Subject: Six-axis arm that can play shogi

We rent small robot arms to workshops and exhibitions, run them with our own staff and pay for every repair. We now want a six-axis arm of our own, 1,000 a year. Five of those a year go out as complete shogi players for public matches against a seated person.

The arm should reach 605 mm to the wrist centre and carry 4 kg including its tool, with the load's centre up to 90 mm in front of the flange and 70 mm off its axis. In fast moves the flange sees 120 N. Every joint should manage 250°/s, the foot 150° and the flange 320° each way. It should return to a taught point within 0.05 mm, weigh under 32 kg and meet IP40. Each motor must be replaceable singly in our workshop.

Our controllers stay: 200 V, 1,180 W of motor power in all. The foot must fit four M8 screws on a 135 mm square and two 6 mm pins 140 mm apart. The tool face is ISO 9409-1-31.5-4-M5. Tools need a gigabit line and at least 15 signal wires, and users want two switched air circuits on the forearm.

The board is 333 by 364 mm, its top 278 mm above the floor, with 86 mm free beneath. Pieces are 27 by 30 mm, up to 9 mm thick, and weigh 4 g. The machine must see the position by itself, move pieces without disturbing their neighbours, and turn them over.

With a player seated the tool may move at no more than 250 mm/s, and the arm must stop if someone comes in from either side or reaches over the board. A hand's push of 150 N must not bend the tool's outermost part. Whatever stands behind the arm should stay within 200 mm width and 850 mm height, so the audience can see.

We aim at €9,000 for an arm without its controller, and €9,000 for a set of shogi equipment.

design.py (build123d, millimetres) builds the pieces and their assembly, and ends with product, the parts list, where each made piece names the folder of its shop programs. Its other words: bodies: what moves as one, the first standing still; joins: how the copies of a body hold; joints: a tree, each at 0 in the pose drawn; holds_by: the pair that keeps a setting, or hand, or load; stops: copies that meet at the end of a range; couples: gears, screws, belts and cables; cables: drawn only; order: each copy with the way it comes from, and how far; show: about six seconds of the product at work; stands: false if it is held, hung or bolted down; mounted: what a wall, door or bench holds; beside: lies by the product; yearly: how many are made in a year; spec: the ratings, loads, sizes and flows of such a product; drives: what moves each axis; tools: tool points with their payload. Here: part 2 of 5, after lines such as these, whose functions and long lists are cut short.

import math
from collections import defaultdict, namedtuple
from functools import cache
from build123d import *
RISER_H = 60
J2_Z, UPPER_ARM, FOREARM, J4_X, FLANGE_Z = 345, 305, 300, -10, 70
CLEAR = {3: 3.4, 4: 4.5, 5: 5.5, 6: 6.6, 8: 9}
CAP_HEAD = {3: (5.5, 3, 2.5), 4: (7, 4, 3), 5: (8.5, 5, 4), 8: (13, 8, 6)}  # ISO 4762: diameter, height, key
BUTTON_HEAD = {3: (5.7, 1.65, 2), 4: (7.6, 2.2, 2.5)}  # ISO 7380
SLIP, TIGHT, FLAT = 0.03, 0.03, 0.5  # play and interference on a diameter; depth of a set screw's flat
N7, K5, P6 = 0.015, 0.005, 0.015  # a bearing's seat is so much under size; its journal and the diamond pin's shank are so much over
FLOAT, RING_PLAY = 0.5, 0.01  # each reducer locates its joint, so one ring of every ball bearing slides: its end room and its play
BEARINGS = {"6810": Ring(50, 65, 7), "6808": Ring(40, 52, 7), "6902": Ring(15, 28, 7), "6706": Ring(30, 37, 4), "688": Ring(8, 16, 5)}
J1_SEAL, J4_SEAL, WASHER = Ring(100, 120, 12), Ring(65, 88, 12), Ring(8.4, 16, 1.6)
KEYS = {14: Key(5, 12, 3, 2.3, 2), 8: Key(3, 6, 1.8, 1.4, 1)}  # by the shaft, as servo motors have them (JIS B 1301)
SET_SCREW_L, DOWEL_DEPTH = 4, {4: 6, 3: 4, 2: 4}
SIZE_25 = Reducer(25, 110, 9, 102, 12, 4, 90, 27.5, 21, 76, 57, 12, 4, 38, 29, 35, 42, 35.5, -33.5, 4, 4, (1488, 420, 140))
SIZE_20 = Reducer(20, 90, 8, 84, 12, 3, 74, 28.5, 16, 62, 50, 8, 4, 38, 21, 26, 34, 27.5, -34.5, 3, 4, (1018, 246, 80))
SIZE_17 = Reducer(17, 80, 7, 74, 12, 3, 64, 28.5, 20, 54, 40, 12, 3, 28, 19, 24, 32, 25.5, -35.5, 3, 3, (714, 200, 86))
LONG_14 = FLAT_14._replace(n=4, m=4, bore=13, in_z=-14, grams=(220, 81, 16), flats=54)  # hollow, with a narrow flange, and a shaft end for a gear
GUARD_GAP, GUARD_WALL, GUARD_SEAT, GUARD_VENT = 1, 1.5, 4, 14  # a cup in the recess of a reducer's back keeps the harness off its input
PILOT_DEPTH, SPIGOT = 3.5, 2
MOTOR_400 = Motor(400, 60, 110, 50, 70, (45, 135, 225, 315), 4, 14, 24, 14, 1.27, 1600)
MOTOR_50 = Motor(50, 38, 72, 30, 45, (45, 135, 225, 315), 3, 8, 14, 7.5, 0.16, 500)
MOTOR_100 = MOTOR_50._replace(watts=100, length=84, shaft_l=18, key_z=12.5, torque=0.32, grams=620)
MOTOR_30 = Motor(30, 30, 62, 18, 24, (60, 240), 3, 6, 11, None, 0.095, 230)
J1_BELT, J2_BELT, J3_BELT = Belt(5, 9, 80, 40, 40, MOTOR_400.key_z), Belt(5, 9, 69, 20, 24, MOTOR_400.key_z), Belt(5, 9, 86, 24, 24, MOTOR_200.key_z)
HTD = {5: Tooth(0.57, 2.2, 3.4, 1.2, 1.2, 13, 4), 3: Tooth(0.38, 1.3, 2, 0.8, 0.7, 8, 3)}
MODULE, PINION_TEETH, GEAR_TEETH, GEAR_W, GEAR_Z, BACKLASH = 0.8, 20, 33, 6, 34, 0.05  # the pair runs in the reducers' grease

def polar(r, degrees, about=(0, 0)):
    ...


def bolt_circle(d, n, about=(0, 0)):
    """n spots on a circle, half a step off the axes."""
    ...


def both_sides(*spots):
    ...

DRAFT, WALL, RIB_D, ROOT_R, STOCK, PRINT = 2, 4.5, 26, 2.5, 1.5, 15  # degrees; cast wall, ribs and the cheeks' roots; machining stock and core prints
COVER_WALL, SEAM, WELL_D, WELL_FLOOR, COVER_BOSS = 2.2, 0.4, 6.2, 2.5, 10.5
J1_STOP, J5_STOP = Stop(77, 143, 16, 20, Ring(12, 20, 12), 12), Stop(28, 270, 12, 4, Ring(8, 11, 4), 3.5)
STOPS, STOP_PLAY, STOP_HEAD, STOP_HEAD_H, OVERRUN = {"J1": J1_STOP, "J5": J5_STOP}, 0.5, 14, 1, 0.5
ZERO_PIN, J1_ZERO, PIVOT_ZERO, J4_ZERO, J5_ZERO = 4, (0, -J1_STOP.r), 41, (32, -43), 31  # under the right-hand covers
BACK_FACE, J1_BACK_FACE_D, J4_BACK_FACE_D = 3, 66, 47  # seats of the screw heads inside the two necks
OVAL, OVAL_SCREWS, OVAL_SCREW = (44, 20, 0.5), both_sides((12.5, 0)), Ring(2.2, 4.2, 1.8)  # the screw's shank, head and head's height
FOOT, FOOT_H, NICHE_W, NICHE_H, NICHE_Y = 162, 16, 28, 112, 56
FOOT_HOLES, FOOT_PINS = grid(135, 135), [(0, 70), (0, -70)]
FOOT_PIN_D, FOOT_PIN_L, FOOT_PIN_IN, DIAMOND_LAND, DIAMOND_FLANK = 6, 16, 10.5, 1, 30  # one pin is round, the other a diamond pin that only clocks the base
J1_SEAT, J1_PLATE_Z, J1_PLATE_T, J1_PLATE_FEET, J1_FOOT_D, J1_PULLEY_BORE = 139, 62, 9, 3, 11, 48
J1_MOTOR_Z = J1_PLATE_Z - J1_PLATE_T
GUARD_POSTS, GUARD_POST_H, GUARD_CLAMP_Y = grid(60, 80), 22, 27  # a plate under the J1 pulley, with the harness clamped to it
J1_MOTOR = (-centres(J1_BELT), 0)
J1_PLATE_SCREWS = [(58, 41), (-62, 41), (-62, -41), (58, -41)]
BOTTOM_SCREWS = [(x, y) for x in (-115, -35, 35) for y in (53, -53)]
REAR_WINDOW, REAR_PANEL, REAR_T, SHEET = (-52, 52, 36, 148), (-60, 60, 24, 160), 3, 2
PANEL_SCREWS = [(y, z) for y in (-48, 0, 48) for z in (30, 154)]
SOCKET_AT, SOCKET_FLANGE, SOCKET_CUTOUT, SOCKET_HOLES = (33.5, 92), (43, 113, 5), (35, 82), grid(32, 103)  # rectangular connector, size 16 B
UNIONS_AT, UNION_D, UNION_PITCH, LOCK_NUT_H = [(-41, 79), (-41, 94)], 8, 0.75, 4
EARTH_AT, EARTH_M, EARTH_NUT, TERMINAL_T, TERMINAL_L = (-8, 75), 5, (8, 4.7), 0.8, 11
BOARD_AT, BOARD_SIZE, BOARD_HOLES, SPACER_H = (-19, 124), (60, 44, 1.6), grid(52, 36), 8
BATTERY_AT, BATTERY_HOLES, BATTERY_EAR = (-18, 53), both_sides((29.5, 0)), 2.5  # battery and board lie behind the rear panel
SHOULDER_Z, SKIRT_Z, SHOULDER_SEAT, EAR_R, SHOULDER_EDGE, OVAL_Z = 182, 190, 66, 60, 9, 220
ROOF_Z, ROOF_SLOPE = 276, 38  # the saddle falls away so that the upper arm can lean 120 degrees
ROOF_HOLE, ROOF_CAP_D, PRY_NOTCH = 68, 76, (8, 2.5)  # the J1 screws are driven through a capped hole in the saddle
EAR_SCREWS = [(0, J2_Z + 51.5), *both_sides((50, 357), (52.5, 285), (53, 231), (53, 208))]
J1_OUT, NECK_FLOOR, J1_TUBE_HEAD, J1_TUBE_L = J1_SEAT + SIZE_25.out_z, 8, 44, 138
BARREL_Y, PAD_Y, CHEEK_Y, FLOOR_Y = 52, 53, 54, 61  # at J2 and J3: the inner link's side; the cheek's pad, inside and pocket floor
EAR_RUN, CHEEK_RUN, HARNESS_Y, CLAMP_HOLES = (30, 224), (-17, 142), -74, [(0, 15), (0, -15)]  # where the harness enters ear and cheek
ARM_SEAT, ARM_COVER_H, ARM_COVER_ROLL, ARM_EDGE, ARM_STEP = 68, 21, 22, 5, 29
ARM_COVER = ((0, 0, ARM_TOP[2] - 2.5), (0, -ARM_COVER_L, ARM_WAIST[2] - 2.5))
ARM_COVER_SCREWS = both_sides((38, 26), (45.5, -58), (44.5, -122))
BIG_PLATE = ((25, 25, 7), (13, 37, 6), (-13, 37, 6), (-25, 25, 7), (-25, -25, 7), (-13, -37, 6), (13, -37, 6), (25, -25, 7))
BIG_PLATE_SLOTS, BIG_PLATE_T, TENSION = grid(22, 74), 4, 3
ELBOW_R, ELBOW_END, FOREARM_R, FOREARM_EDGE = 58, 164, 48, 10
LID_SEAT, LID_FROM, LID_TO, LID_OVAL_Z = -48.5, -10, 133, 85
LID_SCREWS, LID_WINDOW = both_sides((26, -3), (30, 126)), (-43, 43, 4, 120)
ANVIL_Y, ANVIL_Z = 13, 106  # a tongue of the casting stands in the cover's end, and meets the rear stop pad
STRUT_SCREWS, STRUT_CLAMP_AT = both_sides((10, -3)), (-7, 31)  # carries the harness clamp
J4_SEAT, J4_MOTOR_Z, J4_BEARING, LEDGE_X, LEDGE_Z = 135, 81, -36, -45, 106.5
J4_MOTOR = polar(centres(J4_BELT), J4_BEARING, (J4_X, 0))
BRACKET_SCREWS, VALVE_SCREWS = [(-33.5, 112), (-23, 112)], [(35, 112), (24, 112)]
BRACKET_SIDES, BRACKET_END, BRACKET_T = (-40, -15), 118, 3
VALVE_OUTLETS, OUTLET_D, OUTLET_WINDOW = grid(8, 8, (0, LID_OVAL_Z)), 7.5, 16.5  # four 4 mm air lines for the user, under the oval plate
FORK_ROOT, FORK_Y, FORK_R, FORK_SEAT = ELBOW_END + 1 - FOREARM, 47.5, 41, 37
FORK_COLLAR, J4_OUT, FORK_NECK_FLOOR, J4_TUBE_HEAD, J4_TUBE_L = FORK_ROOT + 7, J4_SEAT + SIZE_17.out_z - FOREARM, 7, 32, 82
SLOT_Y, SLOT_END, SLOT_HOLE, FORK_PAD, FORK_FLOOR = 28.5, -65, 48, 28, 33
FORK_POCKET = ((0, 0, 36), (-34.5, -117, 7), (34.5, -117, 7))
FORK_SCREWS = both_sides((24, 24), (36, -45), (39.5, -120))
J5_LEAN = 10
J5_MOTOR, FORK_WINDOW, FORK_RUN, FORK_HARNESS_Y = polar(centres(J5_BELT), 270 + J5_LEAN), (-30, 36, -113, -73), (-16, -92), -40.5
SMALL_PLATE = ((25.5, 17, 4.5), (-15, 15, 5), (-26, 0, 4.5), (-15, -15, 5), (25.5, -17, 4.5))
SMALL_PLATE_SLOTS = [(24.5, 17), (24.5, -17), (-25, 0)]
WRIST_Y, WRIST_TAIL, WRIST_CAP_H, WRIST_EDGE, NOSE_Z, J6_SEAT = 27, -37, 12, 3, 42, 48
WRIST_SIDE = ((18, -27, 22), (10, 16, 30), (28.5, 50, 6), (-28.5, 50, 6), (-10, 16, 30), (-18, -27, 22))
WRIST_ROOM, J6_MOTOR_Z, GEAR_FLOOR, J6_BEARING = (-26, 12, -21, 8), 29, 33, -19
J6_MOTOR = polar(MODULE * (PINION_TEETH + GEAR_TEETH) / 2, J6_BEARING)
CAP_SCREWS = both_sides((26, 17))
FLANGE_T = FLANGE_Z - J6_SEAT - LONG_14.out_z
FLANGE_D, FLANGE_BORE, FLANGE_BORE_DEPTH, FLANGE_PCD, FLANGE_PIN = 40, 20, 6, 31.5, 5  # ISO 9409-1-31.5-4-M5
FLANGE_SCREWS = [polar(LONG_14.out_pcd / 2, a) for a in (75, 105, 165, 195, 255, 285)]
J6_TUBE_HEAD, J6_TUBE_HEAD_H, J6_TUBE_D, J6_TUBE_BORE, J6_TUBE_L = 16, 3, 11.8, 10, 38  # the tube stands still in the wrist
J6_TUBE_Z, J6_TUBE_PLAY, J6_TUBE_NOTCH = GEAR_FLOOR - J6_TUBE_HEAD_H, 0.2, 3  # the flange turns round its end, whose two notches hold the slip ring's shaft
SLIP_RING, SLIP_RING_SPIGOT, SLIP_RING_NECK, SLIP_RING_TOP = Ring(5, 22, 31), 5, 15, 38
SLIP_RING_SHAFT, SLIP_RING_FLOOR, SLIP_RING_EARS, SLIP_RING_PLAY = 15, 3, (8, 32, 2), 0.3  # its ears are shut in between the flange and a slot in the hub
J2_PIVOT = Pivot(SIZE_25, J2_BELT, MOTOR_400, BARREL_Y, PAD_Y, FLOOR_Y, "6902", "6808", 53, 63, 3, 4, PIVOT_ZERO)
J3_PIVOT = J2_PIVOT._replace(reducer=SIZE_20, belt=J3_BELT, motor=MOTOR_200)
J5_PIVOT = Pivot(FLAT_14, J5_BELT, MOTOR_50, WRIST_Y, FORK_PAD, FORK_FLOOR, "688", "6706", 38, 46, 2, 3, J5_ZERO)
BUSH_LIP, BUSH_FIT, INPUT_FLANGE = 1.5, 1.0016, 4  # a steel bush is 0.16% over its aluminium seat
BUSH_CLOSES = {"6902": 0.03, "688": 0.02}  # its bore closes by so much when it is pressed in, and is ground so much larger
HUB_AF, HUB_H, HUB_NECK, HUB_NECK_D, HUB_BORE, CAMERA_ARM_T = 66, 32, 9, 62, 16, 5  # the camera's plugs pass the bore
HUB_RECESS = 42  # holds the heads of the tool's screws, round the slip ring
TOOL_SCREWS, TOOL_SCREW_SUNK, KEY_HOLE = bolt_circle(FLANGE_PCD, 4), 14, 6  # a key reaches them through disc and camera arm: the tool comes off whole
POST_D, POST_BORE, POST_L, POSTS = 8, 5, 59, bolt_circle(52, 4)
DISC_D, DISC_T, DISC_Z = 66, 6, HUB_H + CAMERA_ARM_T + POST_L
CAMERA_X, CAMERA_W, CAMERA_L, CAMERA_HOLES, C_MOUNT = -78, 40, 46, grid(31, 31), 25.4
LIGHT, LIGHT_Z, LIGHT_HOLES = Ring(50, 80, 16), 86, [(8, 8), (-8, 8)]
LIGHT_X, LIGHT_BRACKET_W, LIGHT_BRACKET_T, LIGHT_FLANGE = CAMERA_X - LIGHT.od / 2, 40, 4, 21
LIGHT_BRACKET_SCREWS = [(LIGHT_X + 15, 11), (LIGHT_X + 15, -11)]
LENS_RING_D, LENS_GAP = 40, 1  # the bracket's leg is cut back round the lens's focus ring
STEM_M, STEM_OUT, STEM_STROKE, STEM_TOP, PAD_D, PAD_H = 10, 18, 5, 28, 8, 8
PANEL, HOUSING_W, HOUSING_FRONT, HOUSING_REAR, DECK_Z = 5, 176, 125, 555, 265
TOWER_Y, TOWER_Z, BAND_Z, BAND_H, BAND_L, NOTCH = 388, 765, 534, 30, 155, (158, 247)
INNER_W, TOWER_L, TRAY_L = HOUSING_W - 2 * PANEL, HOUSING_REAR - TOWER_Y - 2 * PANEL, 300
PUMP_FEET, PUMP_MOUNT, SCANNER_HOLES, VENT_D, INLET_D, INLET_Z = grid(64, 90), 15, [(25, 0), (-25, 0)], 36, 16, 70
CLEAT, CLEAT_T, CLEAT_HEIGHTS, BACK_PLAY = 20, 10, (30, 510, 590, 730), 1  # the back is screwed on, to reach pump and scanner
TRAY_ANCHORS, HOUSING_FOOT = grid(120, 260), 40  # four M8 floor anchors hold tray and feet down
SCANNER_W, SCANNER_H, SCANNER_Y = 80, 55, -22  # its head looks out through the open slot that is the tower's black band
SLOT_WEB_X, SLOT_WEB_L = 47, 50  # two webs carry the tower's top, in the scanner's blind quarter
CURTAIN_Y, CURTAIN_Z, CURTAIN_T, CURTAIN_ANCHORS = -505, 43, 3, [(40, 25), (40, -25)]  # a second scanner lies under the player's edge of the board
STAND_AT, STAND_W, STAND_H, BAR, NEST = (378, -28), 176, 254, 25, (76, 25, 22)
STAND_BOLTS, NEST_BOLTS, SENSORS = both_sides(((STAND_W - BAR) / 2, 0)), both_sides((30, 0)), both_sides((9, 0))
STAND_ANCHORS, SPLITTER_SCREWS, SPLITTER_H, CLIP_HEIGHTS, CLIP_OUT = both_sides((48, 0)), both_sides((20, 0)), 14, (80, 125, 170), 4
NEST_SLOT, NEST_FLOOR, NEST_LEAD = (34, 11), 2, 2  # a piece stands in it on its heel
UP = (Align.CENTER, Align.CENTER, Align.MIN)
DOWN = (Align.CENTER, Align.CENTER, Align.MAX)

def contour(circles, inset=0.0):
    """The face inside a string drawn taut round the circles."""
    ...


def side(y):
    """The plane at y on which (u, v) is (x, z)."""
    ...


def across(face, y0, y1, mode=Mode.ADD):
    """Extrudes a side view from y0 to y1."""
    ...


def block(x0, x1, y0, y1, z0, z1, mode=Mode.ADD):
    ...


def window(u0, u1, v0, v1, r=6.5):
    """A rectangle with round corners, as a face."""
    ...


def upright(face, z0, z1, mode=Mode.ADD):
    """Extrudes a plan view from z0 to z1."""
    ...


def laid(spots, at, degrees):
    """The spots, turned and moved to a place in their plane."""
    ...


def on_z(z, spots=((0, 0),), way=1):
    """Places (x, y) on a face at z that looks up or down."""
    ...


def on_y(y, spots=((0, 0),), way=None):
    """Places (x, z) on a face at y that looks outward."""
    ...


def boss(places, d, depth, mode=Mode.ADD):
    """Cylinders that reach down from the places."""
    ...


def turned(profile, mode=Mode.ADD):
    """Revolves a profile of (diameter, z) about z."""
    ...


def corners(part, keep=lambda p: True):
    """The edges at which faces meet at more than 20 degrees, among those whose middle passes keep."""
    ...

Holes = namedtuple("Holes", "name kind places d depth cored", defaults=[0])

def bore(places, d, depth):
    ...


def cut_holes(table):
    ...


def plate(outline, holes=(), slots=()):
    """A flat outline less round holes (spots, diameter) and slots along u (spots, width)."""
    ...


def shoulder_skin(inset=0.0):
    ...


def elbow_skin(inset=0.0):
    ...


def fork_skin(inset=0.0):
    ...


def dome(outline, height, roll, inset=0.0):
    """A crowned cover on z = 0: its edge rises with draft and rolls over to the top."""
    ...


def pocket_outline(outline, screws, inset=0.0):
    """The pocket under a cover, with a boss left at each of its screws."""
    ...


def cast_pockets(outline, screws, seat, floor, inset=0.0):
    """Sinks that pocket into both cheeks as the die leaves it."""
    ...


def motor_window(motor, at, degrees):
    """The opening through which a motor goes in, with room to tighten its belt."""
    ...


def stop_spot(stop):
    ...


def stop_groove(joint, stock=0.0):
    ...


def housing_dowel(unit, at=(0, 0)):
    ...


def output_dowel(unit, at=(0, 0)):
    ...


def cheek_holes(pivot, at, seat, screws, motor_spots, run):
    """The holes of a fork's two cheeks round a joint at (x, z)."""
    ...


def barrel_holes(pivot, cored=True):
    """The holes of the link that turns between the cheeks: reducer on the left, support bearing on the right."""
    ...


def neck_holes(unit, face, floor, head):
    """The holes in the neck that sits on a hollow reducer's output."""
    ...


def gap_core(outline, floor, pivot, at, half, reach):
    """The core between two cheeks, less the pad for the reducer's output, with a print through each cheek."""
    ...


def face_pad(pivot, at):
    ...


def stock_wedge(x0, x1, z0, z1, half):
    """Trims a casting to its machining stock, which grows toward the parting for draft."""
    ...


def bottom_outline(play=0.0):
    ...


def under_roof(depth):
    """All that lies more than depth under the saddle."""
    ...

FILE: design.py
# ---- Fork
@cache
def fork_casting():
    with BuildPart() as neck:
        boss(on_z(FORK_ROOT), J4_SEAL.bore + 2 * STOCK, FORK_ROOT - J4_OUT + SPIGOT + 5)
        stock_wedge(-100, 100, J4_OUT - SPIGOT, 100, J4_SEAL.bore / 2 + 2)
    with BuildPart() as body:
        add(fork_skin())
        stock_wedge(-100, 100, FORK_ROOT, 100, BARREL_Y)
        for way in (1, -1):  # the covers' seats, beyond the collar
            step = [(FORK_SEAT + STOCK, 100), (FORK_SEAT + STOCK, FORK_COLLAR + 1.6), (BARREL_Y + 1, FORK_COLLAR + 1), (BARREL_Y + 1, 100)]
            extrude(Face(Wire.make_polygon([(0, way * y, z) for y, z in step])), amount=100, both=True, mode=Mode.SUBTRACT)
        add(neck.part)
        cast_pockets(FORK_POCKET, FORK_SCREWS, FORK_SEAT, FORK_FLOOR)
    with BuildPart() as core:
        across(window(-39.5, 39.5, FORK_COLLAR, SLOT_END - WALL, 4), -WRIST_Y, WRIST_Y)
        boss(on_z(FORK_COLLAR + 1), SIZE_17.out_pcd + 12, FORK_COLLAR - J4_OUT - FORK_NECK_FLOOR)
        boss(on_z(FORK_COLLAR), J4_TUBE_HEAD - 5, FORK_COLLAR - J4_OUT + PRINT + 5)
        boss(on_z(SLOT_END + 1), SLOT_HOLE, 10)  # the driver reaches the J4 screws through the slot's end
        across(motor_window(MOTOR_50, J5_MOTOR, 90 + J5_LEAN), 0, FORK_SEAT + PRINT)
        across(window(*FORK_WINDOW, 10), -FORK_SEAT - PRINT, 0)
        add(gap_core(window(-60, 60, SLOT_END, FORK_R + PRINT), None, J5_PIVOT, (0, 0), SLOT_Y, FORK_SEAT))
    return body.part, [core.part]


def fork_holes():
    return [
        *neck_holes(SIZE_17, J4_OUT, FORK_NECK_FLOOR, J4_TUBE_HEAD),
        *cheek_holes(J5_PIVOT, (0, 0), FORK_SEAT, FORK_SCREWS, laid(SMALL_PLATE_SLOTS, J5_MOTOR, 90 + J5_LEAN), FORK_RUN),
        Holes("J4 zero gauge", "ream", on_z(FORK_ROOT, [J4_ZERO], -1), ZERO_PIN, FORK_COLLAR - FORK_ROOT + 2),
        Holes("stop pin", "ream", on_y(-FORK_FLOOR, [stop_spot(J5_STOP)]), J5_STOP.shank, FORK_FLOOR - WRIST_Y),
        Holes("its head", "sink", on_y(-FORK_FLOOR, [stop_spot(J5_STOP)]), STOP_HEAD, STOP_HEAD_H),  # the trunnion's flange laps it
    ]


@cache
def make_fork():
    body, cores = fork_casting()
    with BuildPart() as fork:
        add(body)
        add(cores, mode=Mode.SUBTRACT)
        neck, end = J4_SEAL.bore, J4_OUT - SPIGOT
        turned([(0, end), (neck - 2, end), (neck, end + 1), (neck, FORK_ROOT), (200, FORK_ROOT), (200, end - 10), (0, end - 10)], Mode.SUBTRACT)
        for way in (1, -1):
            block(-100, 100, way * FORK_SEAT, way * 100, FORK_COLLAR, 100, Mode.SUBTRACT)
            across(pocket_outline(FORK_POCKET, FORK_SCREWS), *sorted((way * FORK_FLOOR, way * FORK_SEAT)), Mode.SUBTRACT)
        face_pad(J5_PIVOT, (0, 0))
        bore(on_z(J4_OUT + FORK_NECK_FLOOR, way=-1), J4_BACK_FACE_D, BACK_FACE)
        cut_holes(fork_holes())
    return fork.part


# ---- Wrist housing
def gear_chamber():
    """Room for the pinion and the motor's screws, beside the J6 gear."""
    return contour([(u, v, r) for (u, v), r in zip((J6_MOTOR, J6_MOTOR_SCREWS[0], (0, 0), J6_MOTOR_SCREWS[1]), (10.3, 4.2, 16.5, 4.2))])


J6_SCREWS = bolt_circle(LONG_14.pcd, LONG_14.n)
J6_MOTOR_SCREWS = [polar(MOTOR_30.pcd / 2, a + J6_BEARING, J6_MOTOR) for a in MOTOR_30.turns]


def wrist_outline():
    with BuildSketch() as outline:
        add(contour(WRIST_SIDE))
        add(window(-60, 60, WRIST_TAIL, J6_SEAT), mode=Mode.INTERSECT)
    return outline.face()


def wrist_room():
    return window(*WRIST_ROOM, 9.5)


def wrist_holes():
    return [
        *barrel_holes(J5_PIVOT, cored=False),
        Holes("J6 reducer seat", "seat", on_z(J6_SEAT), LONG_14.body, LONG_14.depth + 0.3),
        Holes("J6 reducer screws", "tap", on_z(J6_SEAT, J6_SCREWS), LONG_14.m, 7),
        Holes("J6 reducer dowel", "ream", on_z(J6_SEAT, housing_dowel(LONG_14)), LONG_14.pin, DOWEL_DEPTH[LONG_14.pin]),
        Holes("motor pilot", "seat", on_z(GEAR_FLOOR, [J6_MOTOR]), MOTOR_30.pilot, GEAR_FLOOR - J6_MOTOR_Z + 2),
        Holes("motor screws", "drill", on_z(GEAR_FLOOR, J6_MOTOR_SCREWS), CLEAR[3], GEAR_FLOOR - J6_MOTOR_Z + 1),
        Holes("motor room", "sink", on_z(WRIST_TAIL, [J6_MOTOR], -1), MOTOR_30.frame + 0.6, J6_MOTOR_Z - WRIST_TAIL),
        Holes("cap screws", "tap", on_z(WRIST_TAIL, CAP_SCREWS, -1), 3, 6.5),
        Holes("cable tube passage", "sink", on_z(GEAR_FLOOR), LONG_14.bore + 1, GEAR_FLOOR - J6_MOTOR_Z + 1),
        Holes("cable tube seat", "seat", on_z(GEAR_FLOOR), J6_TUBE_HEAD, J6_TUBE_HEAD_H),
    ]


@cache
def make_wrist_housing():
    with BuildPart() as wrist:
        across(wrist_outline(), -WRIST_Y, WRIST_Y)
        turned([(LONG_14.od, NOSE_Z), (100, NOSE_Z), (100, J6_SEAT), (LONG_14.od, J6_SEAT)], Mode.SUBTRACT)
        upright(wrist_room(), WRIST_TAIL, J6_MOTOR_Z, Mode.SUBTRACT)
        upright(gear_chamber(), GEAR_FLOOR, J6_SEAT, Mode.SUBTRACT)
        across(stop_groove("J5"), -WRIST_Y, J5_STOP.depth - WRIST_Y, Mode.SUBTRACT)
        cut_holes(wrist_holes())
    return wrist.part


# ---- Covers: each lies on z = 0 with its crown up
Cover = namedtuple("Cover", "outer room screws")
EAR_COVER_AT = Plane((0, SHOULDER_SEAT, 0), x_dir=(-1, 0, 0), z_dir=(0, 1, 0)).location
FORK_COVER_AT = Plane((0, FORK_SEAT, 0), x_dir=(-1, 0, 0), z_dir=(0, 1, 0)).location
ELBOW_COVER_AT = Plane((LID_SEAT, 0, 0), x_dir=(0, -1, 0), z_dir=(-1, 0, 0)).location


def from_skin(skin, at, start, end, screws):
    """The cover that is cut from a link's skin above its seat, between two places along the link."""
    forms = []
    for inset, past in ((0, 0), (COVER_WALL, 1)):
        with BuildPart() as form:
            add(at.inverse() * skin(inset))
            block(-100, 100, start - past, end + past, -past, 100, Mode.INTERSECT)
        forms.append(form.part)
    return Cover(*forms, screws)


def cover_room(cover):
    """The room under a cover, less its screw bosses."""
    with BuildPart() as room:
        add(cover.room)
        with Locations(*cover.screws):
            Cone(COVER_BOSS / 2, COVER_BOSS / 2 + 1, 40, align=UP, mode=Mode.SUBTRACT)
    return room.part


def screw_wells(cover):
    with BuildPart(mode=Mode.PRIVATE) as well:
        turned([(0, 0), (CLEAR[3], 0), (CLEAR[3] + 0.1, WELL_FLOOR), (WELL_D, WELL_FLOOR), (WELL_D + 1.4, 40), (0, 40)])
    return [Pos(*spot) * well.part for spot in cover.screws]


def shell(cover):
    with BuildPart() as moulding:
        add(cover.outer)
        add(cover_room(cover), mode=Mode.SUBTRACT)
        add(screw_wells(cover), mode=Mode.SUBTRACT)
    return moulding.part


def shoulder_cover_form():
    return from_skin(shoulder_skin, EAR_COVER_AT, SKIRT_Z + SEAM, 2 * J2_Z, EAR_SCREWS)


def arm_cover_form():
    return Cover(dome(ARM_COVER, ARM_COVER_H, ARM_COVER_ROLL), dome(ARM_COVER, ARM_COVER_H, ARM_COVER_ROLL, COVER_WALL), ARM_COVER_SCREWS)


def elbow_cover_form():
    cover = from_skin(elbow_skin, ELBOW_COVER_AT, LID_FROM + SEAM, LID_TO - SEAM, LID_SCREWS)
    spots, half, top = laid(OVAL_SCREWS, (0, LID_OVAL_Z), 0), ANVIL_Y + SEAM, ELBOW_R + LID_SEAT
    with BuildPart() as outer:
        add(cover.outer)
        with BuildSketch():  # notch for the tongue, and window over the valves' outlets
            notch = [(half, ANVIL_Z - SEAM), (half, LID_TO - 4), (half + 5, LID_TO + 1)]
            Polygon(*notch, *((-u, v) for u, v in notch[::-1]), align=None)
            with Locations((0, LID_OVAL_Z)):
                RectangleRounded(OUTLET_WINDOW, OUTLET_WINDOW, 4)
        extrude(amount=top, taper=-1, mode=Mode.SUBTRACT)
        with Locations(*spots):
            Cone(0.8, 0.95, top, align=UP, mode=Mode.SUBTRACT)
    with BuildPart() as room:
        add(cover.room)
        with Locations(*spots):
            Cone(2.6, 2.9, top, align=UP, mode=Mode.SUBTRACT)
    return Cover(outer.part, room.part, LID_SCREWS)


def fork_cover_form():
    return from_skin(fork_skin, FORK_COVER_AT, FORK_COLLAR + SEAM, 100, FORK_SCREWS)


def wrist_cap_form():
    forms = []
    for inset in (0, COVER_WALL):
        with BuildPart() as form:  # the cap carries the barrel of the wrist round its tail
            across(contour([(x, WRIST_TAIL - z, r) for x, z, r in WRIST_SIDE[::-1]], inset), -WRIST_Y - 5, WRIST_Y + 5)
            extrude(Plane.XY.offset(-5) * window(-60, 60, inset - WRIST_Y, WRIST_Y - inset), amount=WRIST_CAP_H + 10, taper=DRAFT, mode=Mode.INTERSECT)
            fillet(corners(form.part, lambda p: p.Z > -4), WRIST_EDGE - inset)
            block(-60, 60, -60, 60, -inset / 2, 60, Mode.INTERSECT)
        forms.append(form.part)
    return Cover(*forms, CAP_SCREWS)


def make_shoulder_cover():
    return shell(shoulder_cover_form())


def make_arm_cover():
    return shell(arm_cover_form())


def make_elbow_cover():
    return shell(elbow_cover_form())


def make_fork_cover():
    return shell(fork_cover_form())


def make_wrist_cap():
    return shell(wrist_cap_form())


def make_roof_cap():
    d, slope = ROOF_HOLE - 0.2, math.radians(ROOF_SLOPE)
    catch = ROOF_Z - ROOF_HOLE / 2 * math.tan(slope) - WALL / math.cos(slope) - 0.8
    with BuildPart() as barbs:  # they hook under the roof, front and rear
        turned([(d, ROOF_Z), (d, catch), (ROOF_HOLE + 1.6, catch), (d - 1, catch - 3), (d - 4, catch - 3), (d - 6, catch), (d - 6, ROOF_Z)])
        block(-d, d, -11, 11, SKIRT_Z, ROOF_Z, Mode.INTERSECT)
    with BuildPart() as skirt:
        turned([(d, ROOF_Z), (d, SKIRT_Z), (d - 4, SKIRT_Z), (d - 4, ROOF_Z)])
        add(under_roof(5), mode=Mode.SUBTRACT)
        add(barbs.part)
    with BuildPart() as cap:
        boss(on_z(ROOF_Z), ROOF_CAP_D - 1, ROOF_CAP_D)
        add(under_roof(2), mode=Mode.SUBTRACT)
        add(skirt.part)
        add(under_roof(0), mode=Mode.INTERSECT)
        block(-ROOF_CAP_D, PRY_NOTCH[1] - (ROOF_CAP_D - 1) / 2, -PRY_NOTCH[0] / 2, PRY_NOTCH[0] / 2, SKIRT_Z, ROOF_Z, Mode.SUBTRACT)
    return cap.part


def oval_screws(skin, at, along):
    """The two places on an oval plate's face, in its cover's coordinates."""
    spots = laid(OVAL_SCREWS, (0, along), 0)
    face = max(hit.Z for hit, _ in (at.inverse() * skin()).find_intersection_points(Axis((*spots[0], 0), (0, 0, 1))))
    return on_z(face + OVAL[2], spots)


def make_oval_plate(skin, at, along, screwed):
    """A type plate that follows its cover: screwed on, or stuck on and embossed with two heads."""
    places = oval_screws(skin, at, along)
    with BuildPart() as label:
        with BuildSketch():
            with Locations((0, along)):
                Ellipse(OVAL[0] / 2, OVAL[1] / 2)
        extrude(amount=40)
        add(Pos(0, 0, OVAL[2]) * at.inverse() * skin(), mode=Mode.INTERSECT)
        with Locations(*places):
            if screwed:
                Hole(OVAL_SCREW.bore / 2 + 0.1)
            else:
                Cone(OVAL_SCREW.od / 2 + 1, OVAL_SCREW.od / 2 - 1, OVAL_SCREW.width)
        add(at.inverse() * skin(), mode=Mode.SUBTRACT)
    return label.part


# ---- Turned pieces. Each has an outside and an inside profile of (diameter, z), both from its lower end to its upper.
Turning = namedtuple("Turning", "outside inside")
BREAK = 0.3


def stepped(start, *steps, inside=False):
    """A profile from z = start through steps (diameter, up to z). Free corners are broken, and a low step is a lead-in cone."""
    way, points = (1 if inside else -1), []

    def corner(d, z, neighbour, along):
        drop = way * (steps[neighbour][0] - d) if 0 <= neighbour < len(steps) else d
        return [(d, z)] if drop < 0 else [(d, z + 0.8 * along)] if drop < 1.5 else [(d + 2 * way * BREAK, z), (d, z + along * BREAK)][::along]

    for k, (d, end) in enumerate(steps):
        points += corner(d, start, k - 1, 1) + corner(d, end, k + 1, -1)
        start = end
    return points


def revolved(turning):
    turned(turning.outside + turning.inside[::-1])


def shaft_flat(d, z0, z1):
    block(d / 2 - FLAT, d, -d, d, z0, z1, Mode.SUBTRACT)


def key_outline(shaft, z):
    """The floor of the keyway whose middle lies at z on a shaft."""
    key = KEYS[shaft]
    run = (key.length - key.width) / 2
    return Plane.YZ.offset(shaft / 2 - key.depth) * contour([(0, z - run, key.width / 2), (0, z + run, key.width / 2)])


def shaft_keyway(shaft, z):
    extrude(key_outline(shaft, z), amount=KEYS[shaft].width, mode=Mode.SUBTRACT)


def hub_keyway(shaft, z0, z1):
    key = KEYS[shaft]
    block(0, shaft / 2 + key.hub, -key.width / 2, key.width / 2, z0, z1, Mode.SUBTRACT)


def sleeve_turning():
    """The J1 input sleeve, from its pulley up to the reducer's input end at z = 0."""
    top, journal = J1_SEAT + SIZE_25.in_z, BEARINGS["6810"]
    low, shoulder = J1_MOTOR_Z - J1_BELT.height - HTD[5].length / 2 - top, J1_PLATE_Z - top
    return Turning(
        stepped(low, (J1_PULLEY_BORE + TIGHT, low + HTD[5].length), (journal.bore - SLIP, shoulder - journal.width - 1), (journal.bore + K5, shoulder), (journal.bore + 4, 3)),
        stepped(low, (SIZE_25.in_pcd + 7.5, -INPUT_FLANGE), (SIZE_25.bore, 0), (SIZE_25.in_d, 3), inside=True),
    )


def input_holes(unit):
    return [Holes("input screws", "drill", on_z(0, bolt_circle(unit.in_pcd, 6)), CLEAR[3], INPUT_FLANGE)]


def make_j1_sleeve():
    return lathe_piece(sleeve_turning(), input_holes(SIZE_25))


def input_floor(pivot):
    """How far the cheek's pocket floor lies from a reducer's input end."""
    return pivot.floor - pivot.pad + pivot.reducer.out_z - pivot.reducer.in_z


def input_keys(pivot):
    """Where an input shaft has keys: under its pulley, and at J5 in the wave generator too."""
    return [input_floor(pivot) + pivot.belt.height] + ([] if pivot.reducer.in_pcd else [-pivot.reducer.in_z])


def input_shaft_turning(pivot):
    """Runs from a reducer's input end at z = 0 out through its bore to the pulley in the cheek."""
    unit, journal, key, floor = pivot.reducer, BEARINGS[pivot.small], KEYS[pivot.motor.shaft], input_floor(pivot)
    shoulder, end = floor + BUSH_LIP - journal.width, input_keys(pivot)[0] + key.length / 2 + key.end
    outer = [(journal.bore + 2.5, shoulder), (journal.bore + K5, floor + BUSH_LIP + 1), (pivot.motor.shaft - SLIP, end)]
    if unit.in_pcd:  # screwed to the input end and centred in its bore
        return Turning(stepped(-INPUT_FLANGE, (unit.in_d, 0), (unit.bore - SLIP, 4), *outer), [(0, -INPUT_FLANGE), (0, end)])
    collar = unit.out_z - unit.in_z - PILOT_DEPTH + FLOAT  # slides into the keyed bore by hand
    return Turning(stepped(1, (unit.bore - SLIP, collar), *outer), [(0, 1), (0, end)])


def input_shaft_holes(pivot):
    unit = pivot.reducer
    return [Holes("input screws", "drill", on_z(-INPUT_FLANGE, bolt_circle(unit.in_pcd, 6), -1), CLEAR[3], INPUT_FLANGE)] if unit.in_pcd else []


def input_shaft(pivot):
    with BuildPart() as shaft:
        revolved(input_shaft_turning(pivot))
        for z in input_keys(pivot):
            shaft_keyway(pivot.motor.shaft, z)
        cut_holes(input_shaft_holes(pivot))
    return shaft.part


def make_j2_input_shaft():
    return input_shaft(J2_PIVOT)


def make_j3_input_shaft():
    return input_shaft(J3_PIVOT)


def make_j5_input_shaft():
    return input_shaft(J5_PIVOT)


def bush_turning(pivot):
    """Centres a reducer's output on the cheek, whose pocket floor is z = 0, and holds the input shaft's bearing."""
    d, bearing, web = pivot.reducer.pilot, BEARINGS[pivot.small], pivot.floor - pivot.pad
    room, play = (FLOAT, RING_PLAY) if pivot.reducer.in_pcd else (0, 2 * RING_PLAY)  # the J5 bearing is bonded in, and locates its shaft
    return Turning(
        stepped(-web - SPIGOT, (d - SLIP, 0.5 - web), (round(d * BUSH_FIT, 2), 0), (d + 3, BUSH_LIP)),
        stepped(-web - SPIGOT, (bearing.od - 2.5, BUSH_LIP - bearing.width - room), (bearing.od + play + BUSH_CLOSES[pivot.small], BUSH_LIP), inside=True),
    )

def trunnion_turning(pivot):
    """Carries the support bearing from the cheek, whose pocket floor is z = 0, and lets the harness through."""
    bearing, web = BEARINGS[pivot.large], pivot.floor - pivot.side
    low, way = -web - bearing.width, bearing.bore - 6
    return Turning(
        stepped(low, (bearing.bore - RING_PLAY, FLOAT - web), (bearing.bore + bearing.width / 2 + 0.5, 1.5 - web), (pivot.spigot - SLIP, 0), (pivot.pcd + 2 * pivot.m + 2, pivot.flange)),
        [(way + 2, low), (way, low + 1), (way, pivot.flange - 3), (way + 6, pivot.flange)],
    )


def trunnion_holes(pivot):
    return [Holes("flange screws", "drill", on_z(pivot.flange, bolt_circle(pivot.pcd, 4)), CLEAR[pivot.m], pivot.flange)]


def tube_turning(unit, head, head_h, length):
    """Lines a reducer's spinning bore, to beyond its pulley. Its head, whose top is z = 0, is shut in between the link and the reducer's output."""
    d = unit.bore - 2
    way = d - (3 if unit.bore > 20 else 2)
    return Turning(stepped(-length, (d, -head_h), (head + 0.08, 0)), [(way + 0.6, -length), (way, 0.3 - length), (way, -1.5), (way + 3, 0)])


def guard_d(unit):
    return unit.in_d + 2 * (GUARD_GAP + GUARD_WALL)


def guard_turning(unit):
    """A cup over the flange and screws of a reducer's input, in the reducer's coordinates."""
    floor, rim = unit.in_z - INPUT_FLANGE - 2.5, GUARD_SEAT - unit.depth
    return Turning(stepped(floor - 1, (guard_d(unit) + 0.08, rim)), stepped(floor - 1, (GUARD_VENT, floor), (unit.in_d + 2 * GUARD_GAP, rim), inside=True))


def stop_pin_turning(stop, *head):
    """The nose that carries the sleeve lies under z = 0."""
    outside = stepped(-stop.sleeve.width, (stop.sleeve.bore - SLIP, 0), (stop.shank - SLIP, stop.seat), *head)
    return Turning(outside, [(0, outside[0][1]), (0, outside[-1][1])])


J1_TUBE = tube_turning(SIZE_25, J1_TUBE_HEAD, NECK_FLOOR - 2, J1_TUBE_L)
J4_TUBE = tube_turning(SIZE_17, J4_TUBE_HEAD, FORK_NECK_FLOOR - 2, J4_TUBE_L)
J6_TUBE = Turning(  # its head, on z = 0, is pressed into the floor of the gear chamber
    stepped(0, (J6_TUBE_HEAD + 0.08, J6_TUBE_HEAD_H), (J6_TUBE_D, J6_TUBE_L)),
    [(J6_TUBE_BORE + 3, 0), (J6_TUBE_BORE, 1.5), (J6_TUBE_BORE, J6_TUBE_L - BREAK), (J6_TUBE_BORE + 2 * BREAK, J6_TUBE_L)],
)
STOP_PIN, WRIST_STOP_PIN = stop_pin_turning(J1_STOP), stop_pin_turning(J5_STOP, (STOP_HEAD - 0.2, J5_STOP.seat + STOP_HEAD_H - 0.15))
FLANGE = Turning(
    stepped(-FLANGE_T - SPIGOT, (LONG_14.out_d + 6, -6), (FLANGE_D - SLIP, 0)),
    stepped(-FLANGE_T - SPIGOT, (LONG_14.out_d, -FLANGE_T), (J6_TUBE_D + J6_TUBE_PLAY, -FLANGE_BORE_DEPTH), (FLANGE_BORE, 0), inside=True),
)
POST = Turning(stepped(0, (POST_D, POST_L)), [(POST_BORE, 0), (POST_BORE, POST_L)])
DISC = Turning(stepped(0, (DISC_D, DISC_T)), [(0, 0), (0, DISC_T)])


def flange_holes():
    return [
        Holes("tool screws", "tap", on_z(0, TOOL_SCREWS), 5, 8.5),
        Holes("tool pin", "ream", on_z(0, [(FLANGE_PCD / 2, 0)]), FLANGE_PIN, 6),
        Holes("room for its reamer", "sink", on_z(0, [(FLANGE_PCD / 2, 0)]), FLANGE_PIN - 0.2, 7.5),
        Holes("output dowel", "ream", on_z(0, output_dowel(LONG_14)), LONG_14.out_pin, FLANGE_T),
        Holes("output screws", "drill", on_z(0, FLANGE_SCREWS), CLEAR[3], FLANGE_T),
        Holes("their heads", "sink", on_z(0, FLANGE_SCREWS), 6, 4),
    ]


def disc_holes():
    return [
        Holes("post screws", "drill", on_z(DISC_T, POSTS), CLEAR[4], DISC_T),
        Holes("key holes", "drill", on_z(DISC_T, TOOL_SCREWS), KEY_HOLE, DISC_T),
        Holes("stem thread", "tap", on_z(DISC_T), STEM_M, DISC_T + 2),
    ]


def lathe_piece(turning, holes=()):
    with BuildPart() as piece:
        revolved(turning)
        cut_holes(holes)
    return piece.part


def make_pilot_bush():
    return lathe_piece(bush_turning(J2_PIVOT))


def make_wrist_pilot_bush():
    return lathe_piece(bush_turning(J5_PIVOT))


def make_trunnion():
    return lathe_piece(trunnion_turning(J2_PIVOT), trunnion_holes(J2_PIVOT))


def make_wrist_trunnion():
    return lathe_piece(trunnion_turning(J5_PIVOT), trunnion_holes(J5_PIVOT))


def make_stop_pin():
    return lathe_piece(STOP_PIN)


def make_wrist_stop_pin():
    return lathe_piece(WRIST_STOP_PIN)


def make_j2_input_guard():
    return lathe_piece(guard_turning(SIZE_25))


def make_j3_input_guard():
    return lathe_piece(guard_turning(SIZE_20))


def make_j1_cable_tube():
    return lathe_piece(J1_TUBE)


def make_j4_cable_tube():
    return lathe_piece(J4_TUBE)


def j6_tube_notches():
    """The floor of the cut across the tube's end."""
    x, y = J6_TUBE_HEAD / 2, J6_TUBE_NOTCH / 2
    return Pos(0, 0, J6_TUBE_L - J6_TUBE_NOTCH) * window(-x, x, -y, y, 1.2)


def make_j6_cable_tube():
    with BuildPart() as tube:
        revolved(J6_TUBE)
        extrude(j6_tube_notches(), amount=J6_TUBE_NOTCH, dir=(0, 0, 1), mode=Mode.SUBTRACT)
    return tube.part


def make_tool_flange():
    return lathe_piece(FLANGE, flange_holes())


def make_tool_post():
    return lathe_piece(POST)


def make_pad_disc():
    return lathe_piece(DISC, disc_holes())


# ---- J6 gears: the wheel is pressed on, the pinion is driven by the motor shaft's flat and bonded
def gear_turning(teeth, shaft, stock=0.0):
    """A gear's blank, with so much left on each side of its bore."""
    mouth, d, lead = shaft + 2 * BREAK, shaft - 2 * stock, BREAK + stock
    return Turning(stepped(0, (MODULE * (teeth + 2), GEAR_W)), [(mouth, 0), (d, lead), (d, GEAR_W - lead), (mouth, GEAR_W)])


def spur_gear(teeth, shaft, stock=0.0):
    pitch = MODULE * teeth / 2
    base, root, tip = pitch * math.cos(math.radians(20)), pitch - 1.25 * MODULE, pitch + 1.1 * MODULE

    def flank(r, way):
        involute = [math.tan(a) - a for a in (math.acos(min(base / r, 1)), math.radians(20))]
        return polar(r, way * math.degrees((math.pi * MODULE / 2 + BACKLASH) / 2 / pitch + involute[0] - involute[1]))

    start = max(base, root + 0.1)
    radii = [start + (tip - start) * k / 4 for k in range(5)]
    with BuildSketch() as space:
        with BuildLine():
            for way in (1, -1):
                Spline(*(flank(r, way) for r in radii))
            Polyline(flank(start, 1), flank(root, 1), flank(root, -1), flank(start, -1))
            Line(flank(tip, 1), flank(tip, -1))
        make_face()
    with BuildPart() as gear:
        revolved(gear_turning(teeth, shaft, stock))
        with BuildSketch():
            with PolarLocations(0, teeth, start_angle=180 / teeth):
                add(space.sketch)
        extrude(amount=GEAR_W, mode=Mode.SUBTRACT)
    return gear.part


def pinion_bore():
    r = (MOTOR_30.shaft + SLIP) / 2
    with BuildSketch() as section:
        Circle(r)
        split(bisect_by=Plane.YZ.offset(r - FLAT + SLIP), keep=Keep.BOTTOM)
    return section.face()


def make_j6_pinion():
    with BuildPart() as pinion:
        add(spur_gear(PINION_TEETH, MOTOR_30.shaft, FLAT))
        upright(pinion_bore(), 0, GEAR_W, Mode.SUBTRACT)
    return pinion.part


def make_j6_gear():
    return spur_gear(GEAR_TEETH, LONG_14.shaft)


# ---- Milled pieces
def riser_holes():
    anchors = bolt_circle(120, 4)
    return [
        Holes("foot bolts", "tap", on_z(RISER_H, FOOT_HOLES), 8, 20),
        Holes("locating pins", "ream", on_z(RISER_H, FOOT_PINS), FOOT_PIN_D, 11),
        Holes("floor anchors", "drill", on_z(0, anchors, -1), 11, RISER_H - 10),
        Holes("their heads", "sink", on_z(RISER_H, anchors), 18, 12),
    ]


def riser_outline():
    return window(-FOOT / 2, FOOT / 2, -FOOT / 2, FOOT / 2, 12)


def make_riser():
    with BuildPart() as riser:
        upright(riser_outline(), 0, RISER_H)
        cut_holes(riser_holes())
    return riser.part


def drive_plate_outline():
    front, tail = J1_PLATE_SCREWS[0], laid(BIG_PLATE_SLOTS, J1_MOTOR, 0)[1]
    return window(tail[0] - 6, front[0] + 6, -front[1] - 6, front[1] + 6, 6)


def drive_plate_fork():
    """The motor stands in this, on a plate that slides under the prongs to tighten the J1 belt."""
    x, half = J1_MOTOR[0], MOTOR_400.frame / 2 + 1
    return window(x - 2 * half, x + half + TENSION / 2, -half, half)


def drive_plate_holes():
    bearing = BEARINGS["6810"]
    return [
        Holes("bearing seat", "seat", on_z(0), bearing.od + RING_PLAY, bearing.width + FLOAT),
        Holes("sleeve passage", "sink", on_z(-bearing.width), bearing.od - 4, J1_PLATE_T - bearing.width + 0.5),
        Holes("mounting screws", "drill", on_z(J1_PLATE_FEET, J1_PLATE_SCREWS), CLEAR[4], J1_PLATE_T + J1_PLATE_FEET),
        Holes("motor plate screws and guard posts", "tap", on_z(0, laid(BIG_PLATE_SLOTS, J1_MOTOR, 0) + GUARD_POSTS), 4, J1_PLATE_T + 1),
    ]


def make_j1_drive_plate():
    with BuildPart() as carrier:
        upright(drive_plate_outline(), -J1_PLATE_T, 0)
        boss(on_z(J1_PLATE_FEET, J1_PLATE_SCREWS), J1_FOOT_D, J1_PLATE_FEET)
        upright(drive_plate_fork(), -J1_PLATE_T, 0, Mode.SUBTRACT)
        cut_holes(drive_plate_holes())
    return carrier.part


def hub_outline():
    return contour([(*spot, 3) for spot in bolt_circle((HUB_AF - 6) / math.cos(math.pi / 8), 8)])


def slip_ring_ears(play=0.0):
    x, y = (size / 2 + play for size in SLIP_RING_EARS[:2])
    return window(-x, x, -y, y, 3 + play)


def hub_slot():
    """The floor of the slot that drives the slip ring by its ears."""
    return Pos(0, 0, SLIP_RING_EARS[2] + SLIP_RING_PLAY) * slip_ring_ears(SLIP_RING_PLAY)


def hub_holes():
    return [
        Holes("flange pilot", "seat", on_z(-SPIGOT, way=-1), FLANGE_D, SPIGOT),
        Holes("flange pin", "ream", on_z(0, [(FLANGE_PCD / 2, 0)], -1), FLANGE_PIN, 7),
        Holes("room for the slip ring", "drill", on_z(HUB_H), SLIP_RING.od + 0.5, HUB_H),
        Holes("flange screws", "drill", on_z(HUB_H, TOOL_SCREWS), CLEAR[5], HUB_H),
        Holes("their heads", "sink", on_z(HUB_H), HUB_RECESS, TOOL_SCREW_SUNK),
        Holes("post screws", "tap", on_z(HUB_H, POSTS), 4, 12),
    ]


def make_tool_hub():
    with BuildPart() as hub:
        upright(hub_outline(), HUB_NECK, HUB_H)
        boss(on_z(HUB_NECK), HUB_NECK_D, HUB_NECK + SPIGOT)
        cut_holes(hub_holes())
        extrude(hub_slot(), amount=HUB_NECK, dir=(0, 0, -1), mode=Mode.SUBTRACT)
    return hub.part


def stand_bar_holes():
    return [
        Holes("post screws", "drill", on_z(BAR, STAND_BOLTS), CLEAR[5], BAR),
        Holes("their heads", "sink", on_z(BAR, STAND_BOLTS), 10, 6),
        Holes("nest screws", "tap", on_z(BAR, NEST_BOLTS), 5, 12),
        Holes("sensor threads", "tap", on_z(BAR, SENSORS), STEM_M, BAR + 2),
    ]


def stand_foot_holes():
    return [
        Holes("post screws", "drill", on_z(0, STAND_BOLTS, -1), CLEAR[5], BAR),
        Holes("their heads", "sink", on_z(0, STAND_BOLTS, -1), 10, 6),
        Holes("floor anchors", "drill", on_z(BAR, STAND_ANCHORS), CLEAR[6], BAR),
        Holes("socket screws", "tap", on_z(BAR, SPLITTER_SCREWS), 3, 8),
    ]


def stand_post_holes():
    return [Holes("bar screws", "tap", on_z(STAND_H - 2 * BAR) + on_z(0, way=-1), 5, 13)]


def make_stand_bar():
    with BuildPart() as bar:
        Box(STAND_W, BAR, BAR, align=UP)
        cut_holes(stand_bar_holes())
    return bar.part


def make_stand_foot():
    with BuildPart() as bar:
        Box(STAND_W, BAR, BAR, align=UP)
        cut_holes(stand_foot_holes())
    return bar.part


def make_stand_post():
    with BuildPart() as post:
        Box(BAR, BAR, STAND_H - 2 * BAR, align=UP)
        cut_holes(stand_post_holes())
    return post.part


def nest_outline():
    return window(-NEST[0] / 2, NEST[0] / 2, -NEST[1] / 2, NEST[1] / 2, 3)


def nest_pockets():
    """(outline, floor): the slot in which a piece stands, and the gap through which the pad reaches either face."""
    x, y = (size / 2 for size in NEST_SLOT)
    return [(window(-x, x, -y, y, 3.2), NEST_FLOOR), (window(-7, 7, -NEST[1], NEST[1], 3.2), 9)]


def nest_holes():
    return [
        Holes("bar screws", "drill", on_z(NEST[2], NEST_BOLTS), CLEAR[5], NEST[2]),
        Holes("sensor beams", "drill", on_z(NEST_FLOOR, SENSORS), 5, NEST_FLOOR),
    ]


def make_turning_nest():
    with BuildPart() as nest:
        upright(nest_outline(), 0, NEST[2])
        for outline, floor in nest_pockets():
            upright(outline, floor, NEST[2], Mode.SUBTRACT)
        extrude(Pos(0, 0, NEST[2] - NEST_LEAD) * nest_pockets()[0][0], amount=NEST_LEAD, taper=-45, mode=Mode.SUBTRACT)
        cut_holes(nest_holes())
    return nest.part


# ---- Sheet pieces
def sheet_piece(flat, thickness, holes=()):
    with BuildPart() as piece:
        extrude(flat, amount=thickness, dir=(0, 0, 1))
        cut_holes(holes)
    return piece.part


def motor_plate_flat(outline, slots, motor):
    return plate(contour(outline), [([(0, 0)], motor.pilot + 0.2), (bolt_circle(motor.pcd, 4), CLEAR[motor.m])], [(slots, CLEAR[motor.m])])


def make_motor_plate():
    return sheet_piece(motor_plate_flat(BIG_PLATE, BIG_PLATE_SLOTS, MOTOR_400), BIG_PLATE_T)


def make_j5_motor_plate():
    return sheet_piece(motor_plate_flat(SMALL_PLATE, SMALL_PLATE_SLOTS, MOTOR_50), SHEET)


def make_bottom_plate():
    return sheet_piece(plate(bottom_outline(), [(BOTTOM_SCREWS, CLEAR[4])]), SHEET)


GUARD_CLAMPS = [Pos(0, way * GUARD_CLAMP_Y) * Rot(180, 0, 90) for way in (1, -1)]


def belt_guard_holes():
    return [Holes("clamp screws", "tap", [clamp * place for clamp in GUARD_CLAMPS for place in on_z(0, CLAMP_HOLES)], 3, SHEET + 1)]


def make_j1_belt_guard():
    flat = plate(contour([(*spot, 6) for spot in GUARD_POSTS]), [([(0, 0)], SIZE_25.bore), (GUARD_POSTS, CLEAR[4])])
    return sheet_piece(flat, SHEET, belt_guard_holes())


STRUT_CLAMP = Pos(*STRUT_CLAMP_AT, SHEET) * Rot(0, 0, 90)


def strut_holes():
    return [Holes("clamp screws", "tap", [STRUT_CLAMP * place for place in on_z(0, CLAMP_HOLES)], 3, SHEET + 1)]


def make_harness_strut():
    outline = contour([(*spot, 5) for spot in STRUT_SCREWS[::-1] + laid(CLAMP_HOLES, STRUT_CLAMP_AT, -90)])
    return sheet_piece(plate(outline, [(STRUT_SCREWS, CLEAR[3])]), SHEET, strut_holes())


def rear_panel_flat():
    with BuildSketch() as outline:
        add(window(*REAR_PANEL))
        with Locations(SOCKET_AT):
            RectangleRounded(*SOCKET_CUTOUT, 2, mode=Mode.SUBTRACT)
    fittings = [(UNIONS_AT, UNION_D + 0.5), ([EARTH_AT], CLEAR[EARTH_M])]
    return plate(outline.face(), [(PANEL_SCREWS, CLEAR[4]), (laid(BOARD_HOLES, BOARD_AT, 0), CLEAR[3]), *fittings])


def rear_panel_holes():
    return [
        Holes("socket screws", "tap", on_z(REAR_T, laid(SOCKET_HOLES, SOCKET_AT, 0)), 4, REAR_T + 2),
        Holes("battery screws", "tap", on_z(REAR_T, laid(BATTERY_HOLES, BATTERY_AT, 0)), 3, REAR_T + 1),
    ]


def make_rear_panel():
    return sheet_piece(rear_panel_flat(), REAR_T, rear_panel_holes())


def camera_arm_flat():
    half, end = CAMERA_W / 2 + 3, LIGHT_X - LIGHT_BRACKET_T
    outline = contour([(0, 0, HUB_AF / 2), (-34, half + 12, -12), (end + 3, half - 3, 3), (end + 3, 3 - half, 3), (-34, -half - 12, -12)])
    return plate(outline, [([(0, 0)], HUB_BORE), (POSTS, CLEAR[4]), (TOOL_SCREWS, KEY_HOLE), ([(CAMERA_X, 0)], 31), (laid(CAMERA_HOLES, (CAMERA_X, 0), 0), CLEAR[3] + 0.2)])


def camera_arm_holes():
    return [Holes("bracket screws", "tap", on_z(CAMERA_ARM_T, LIGHT_BRACKET_SCREWS), 3, CAMERA_ARM_T + 1)]


def make_camera_arm():
    return sheet_piece(camera_arm_flat(), CAMERA_ARM_T, camera_arm_holes())


# An angle of sheet: the leg lies on z = 0 toward +x, the flange stands up at x = 0, and its flat is drawn as (y, z)
Angle = namedtuple("Angle", "leg flange y0 y1 t")


def sheet_angle(angle):
    t = angle.t
    with BuildPart() as piece:
        extrude(angle.leg, amount=t, dir=(0, 0, 1))
        extrude(Plane.YZ.offset(-t) * angle.flange, amount=t, dir=(1, 0, 0))
        with BuildSketch(side(angle.y1)):  # inside radius of one thickness
            with Locations((t, 2 * t)):
                Circle(2 * t)
                Circle(t, mode=Mode.SUBTRACT)
                Rectangle(2 * t, 2 * t, align=Align.MAX, mode=Mode.INTERSECT)
        extrude(amount=angle.y1 - angle.y0)
    return piece.part


def tab(points, r=2):
    """A polygon whose corners are round, but for the first and last, where it meets the bend."""
    with BuildSketch() as outline:
        add(Face(Wire.make_polygon(points)))
        fillet([v for v in outline.vertices() if min(math.dist((v.X, v.Y), p) for p in (points[0], points[-1])) > 0.01], r)
    return outline.face()


def j4_bracket_angle():
    """Its leg carries the motor, and shields the reducer's pulley round the cable tube."""
    (x, y), half = (J4_MOTOR[0] - LEDGE_X, J4_MOTOR[1]), MOTOR_100.frame / 2 + 0.4
    (y0, y1), t, axis, shield = BRACKET_SIDES, BRACKET_T, J4_X - LEDGE_X, 16
    leg = tab([(t, y0), (axis, y - half), (x + half, y - half), (x + half, y + half), (axis + shield, shield), (axis - half, shield), (axis - half, y1), (t, y1)], 3)
    flange = tab([(y1, 2 * t), (y1, BRACKET_END - J4_MOTOR_Z), (y0, BRACKET_END - J4_MOTOR_Z), (y0, 2 * t)])
    return Angle(
        plate(leg, [([(x, y)], MOTOR_100.pilot + 0.2), (bolt_circle(MOTOR_100.pcd, 4, (x, y)), CLEAR[3]), ([(axis, 0)], SIZE_17.bore + 2)]),
        plate(flange, slots=[([(v, z - J4_MOTOR_Z) for v, z in BRACKET_SCREWS], CLEAR[4])]), y0, y1, t)


def scanner_bracket_angle():
    half, t, leg, top = SCANNER_W / 2, CURTAIN_T, CURTAIN_ANCHORS[0][0] + 15, CURTAIN_Z + 15
    return Angle(
        plate(tab([(t, -half), (leg, -half), (leg, half), (t, half)], 5), [(CURTAIN_ANCHORS, CLEAR[6])]),
        plate(tab([(half, 2 * t), (half, top), (-half, top), (-half, 2 * t)], 5), [(laid(SCANNER_HOLES, (0, CURTAIN_Z), 0), CLEAR[4])]), -half, half, t)


def light_bracket_angle():
    half, drop, t = LIGHT_BRACKET_W / 2, LIGHT_Z - HUB_H - CAMERA_ARM_T, LIGHT_BRACKET_T
    leg = tab([(t, -half), (LIGHT_FLANGE, -half), (LIGHT_FLANGE, half), (t, half)])
    flange = tab([(half, 2 * t), (half, drop + LIGHT.width - 1), (-half, drop + LIGHT.width - 1), (-half, 2 * t)])
    lens = ([(CAMERA_X - LIGHT_X, 0)], LENS_RING_D + 2 * LENS_GAP)
    return Angle(plate(leg, [(laid(LIGHT_BRACKET_SCREWS, (-LIGHT_X, 0), 0), CLEAR[3]), lens]), plate(flange, [(laid(LIGHT_HOLES, (0, drop), 0), CLEAR[3])]), -half, half, t)


def make_j4_motor_bracket():
    return sheet_angle(j4_bracket_angle())


def make_light_bracket():
    return sheet_angle(light_bracket_angle())


def make_scanner_bracket():
    return sheet_angle(scanner_bracket_angle())


def make_battery_board():
    w, h, t = BOARD_SIZE
    return sheet_piece(plate(Face.make_rect(w, h), [(BOARD_HOLES, 3.2)]), t)


# ---- Pump housing: acrylic panels, cemented between the two sides
def panel(length, holes=()):
    return sheet_piece(plate(Face.make_rect(INNER_W, length), holes), PANEL)


def make_housing_side():
    band = [(TOWER_Y, BAND_Z + BAND_H), (TOWER_Y + BAND_L, BAND_Z + BAND_H), (TOWER_Y + BAND_L, BAND_Z), (TOWER_Y, BAND_Z)]
    outline = [(HOUSING_FRONT, 0), (HOUSING_REAR, 0), (HOUSING_REAR, TOWER_Z), (TOWER_Y, TOWER_Z), *band, (TOWER_Y, DECK_Z), (HOUSING_FRONT, DECK_Z)]
    return sheet_piece(Face(Wire.make_polygon(outline)), PANEL)


def make_housing_front():
    with BuildSketch() as flat:
        Rectangle(HOUSING_W, DECK_Z, align=(Align.CENTER, Align.MIN))
        Rectangle(*NOTCH, align=(Align.CENTER, Align.MIN), mode=Mode.SUBTRACT)
    return sheet_piece(flat.face(), PANEL)


def make_housing_deck():
    return panel(TOWER_Y + PANEL - HOUSING_FRONT)


def make_housing_tray():
    return panel(TRAY_L, [(PUMP_FEET, CLEAR[4]), (TRAY_ANCHORS, CLEAR[8])])


def make_housing_foot():
    return panel(HOUSING_FOOT, [(both_sides((TRAY_ANCHORS[0][0], 0)), CLEAR[8])])


CLEATS = both_sides(*(((INNER_W - CLEAT) / 2, z) for z in CLEAT_HEIGHTS))


def make_housing_back():
    vents = [(x, z) for x in (-45, -15, 15, 45) for z in (150, 175, 200, 640, 665)]
    with BuildSketch() as outline:
        Rectangle(INNER_W - BACK_PLAY, TOWER_Z, align=(Align.CENTER, Align.MIN))
        with Locations((SOCKET_AT[0], 0)):  # goes over the controller's cable
            SlotOverall(90, 30, rotation=90, mode=Mode.SUBTRACT)
    return sheet_piece(plate(outline.face(), [(vents, 10), ([(0, INLET_Z)], INLET_D + 0.5), (CLEATS, CLEAR[5])]), PANEL)


def cleat_holes():
    return [Holes("back screw", "tap", on_z(CLEAT_T), 4, CLEAT_T + 2)]


def make_housing_cleat():
    return sheet_piece(Face.make_rect(CLEAT, CLEAT), CLEAT_T, cleat_holes())


def make_tower_lower_front():
    return panel(BAND_Z - DECK_Z)


def make_tower_upper_front():
    return panel(TOWER_Z - BAND_Z - BAND_H)


def make_tower_top():
    return panel(TOWER_L, [([(0, 0)], VENT_D)])


def make_tower_shelf():
    return panel(TOWER_L, [(laid(SCANNER_HOLES, (0, SCANNER_Y), 0), CLEAR[4]), ([(0, 62)], 16)])


def make_slot_plate():
    half = SCANNER_W / 2 + 1
    with BuildSketch() as flat:  # the scanner slides in from the rear
        Rectangle(INNER_W, TOWER_L)
        add(window(-half, half, SCANNER_Y - half, TOWER_L), mode=Mode.SUBTRACT)
    return sheet_piece(flat.face(), PANEL)


def make_slot_web():
    return sheet_piece(Face.make_rect(SLOT_WEB_L, BAND_H), PANEL)


# ---- Bought parts
def ring(bore_d, od, z0, z1, mode=Mode.ADD):
    turned([(bore_d, z0), (od, z0), (od, z1), (bore_d, z1)], mode)


def race(bore_d, od, z0, z1):
    revolved(Turning(stepped(z0, (od, z1)), stepped(z0, (bore_d, z1), inside=True)))


def hexagon(af, z0, z1, mode=Mode.ADD):
    upright(Face(Wire.make_polygon(bolt_circle(af / math.cos(math.pi / 6), 6))), z0, z1, mode)


def make_screw(m, length):
    d, h, key = CAP_HEAD[m]
    with BuildPart() as screw:
        turned([(0, -length), (m, -length), (m, 0), (d, 0), (d, 0.9 * h), (d - 0.2 * h, h), (0, h)])
        hexagon(key, 0.45 * h, h, Mode.SUBTRACT)
    return screw.part


def make_button_screw(m, length):
    d, h, key = BUTTON_HEAD[m]
    with BuildPart() as screw:
        turned([(0, -length), (m, -length), (m, 0), (d, 0), (d, 0.2 * h), (0.8 * d, 0.7 * h), (0.5 * d, h), (0, h)])
        hexagon(key, 0.35 * h, h, Mode.SUBTRACT)
    return screw.part


def make_set_screw(m, length):
    with BuildPart() as screw:
        Cylinder(m / 2, length, align=DOWN)
        hexagon(m / 2, -length / 2, 0, Mode.SUBTRACT)
    return screw.part


def make_tapping_screw(length):
    d, head, h = OVAL_SCREW
    with BuildPart() as screw:
        turned([(0, -length), (0.4, -length), (d, 0.8 * d - length), (d, 0), (head, 0), (head, 0.6 * h), (0.67 * head, h), (0, h)])
        hexagon(1.5, 0.4 * h, h, Mode.SUBTRACT)
    return screw.part


def make_plain_ring(size):
    with BuildPart() as part:
        ring(size.bore, size.od, 0, size.width)
    return part.part
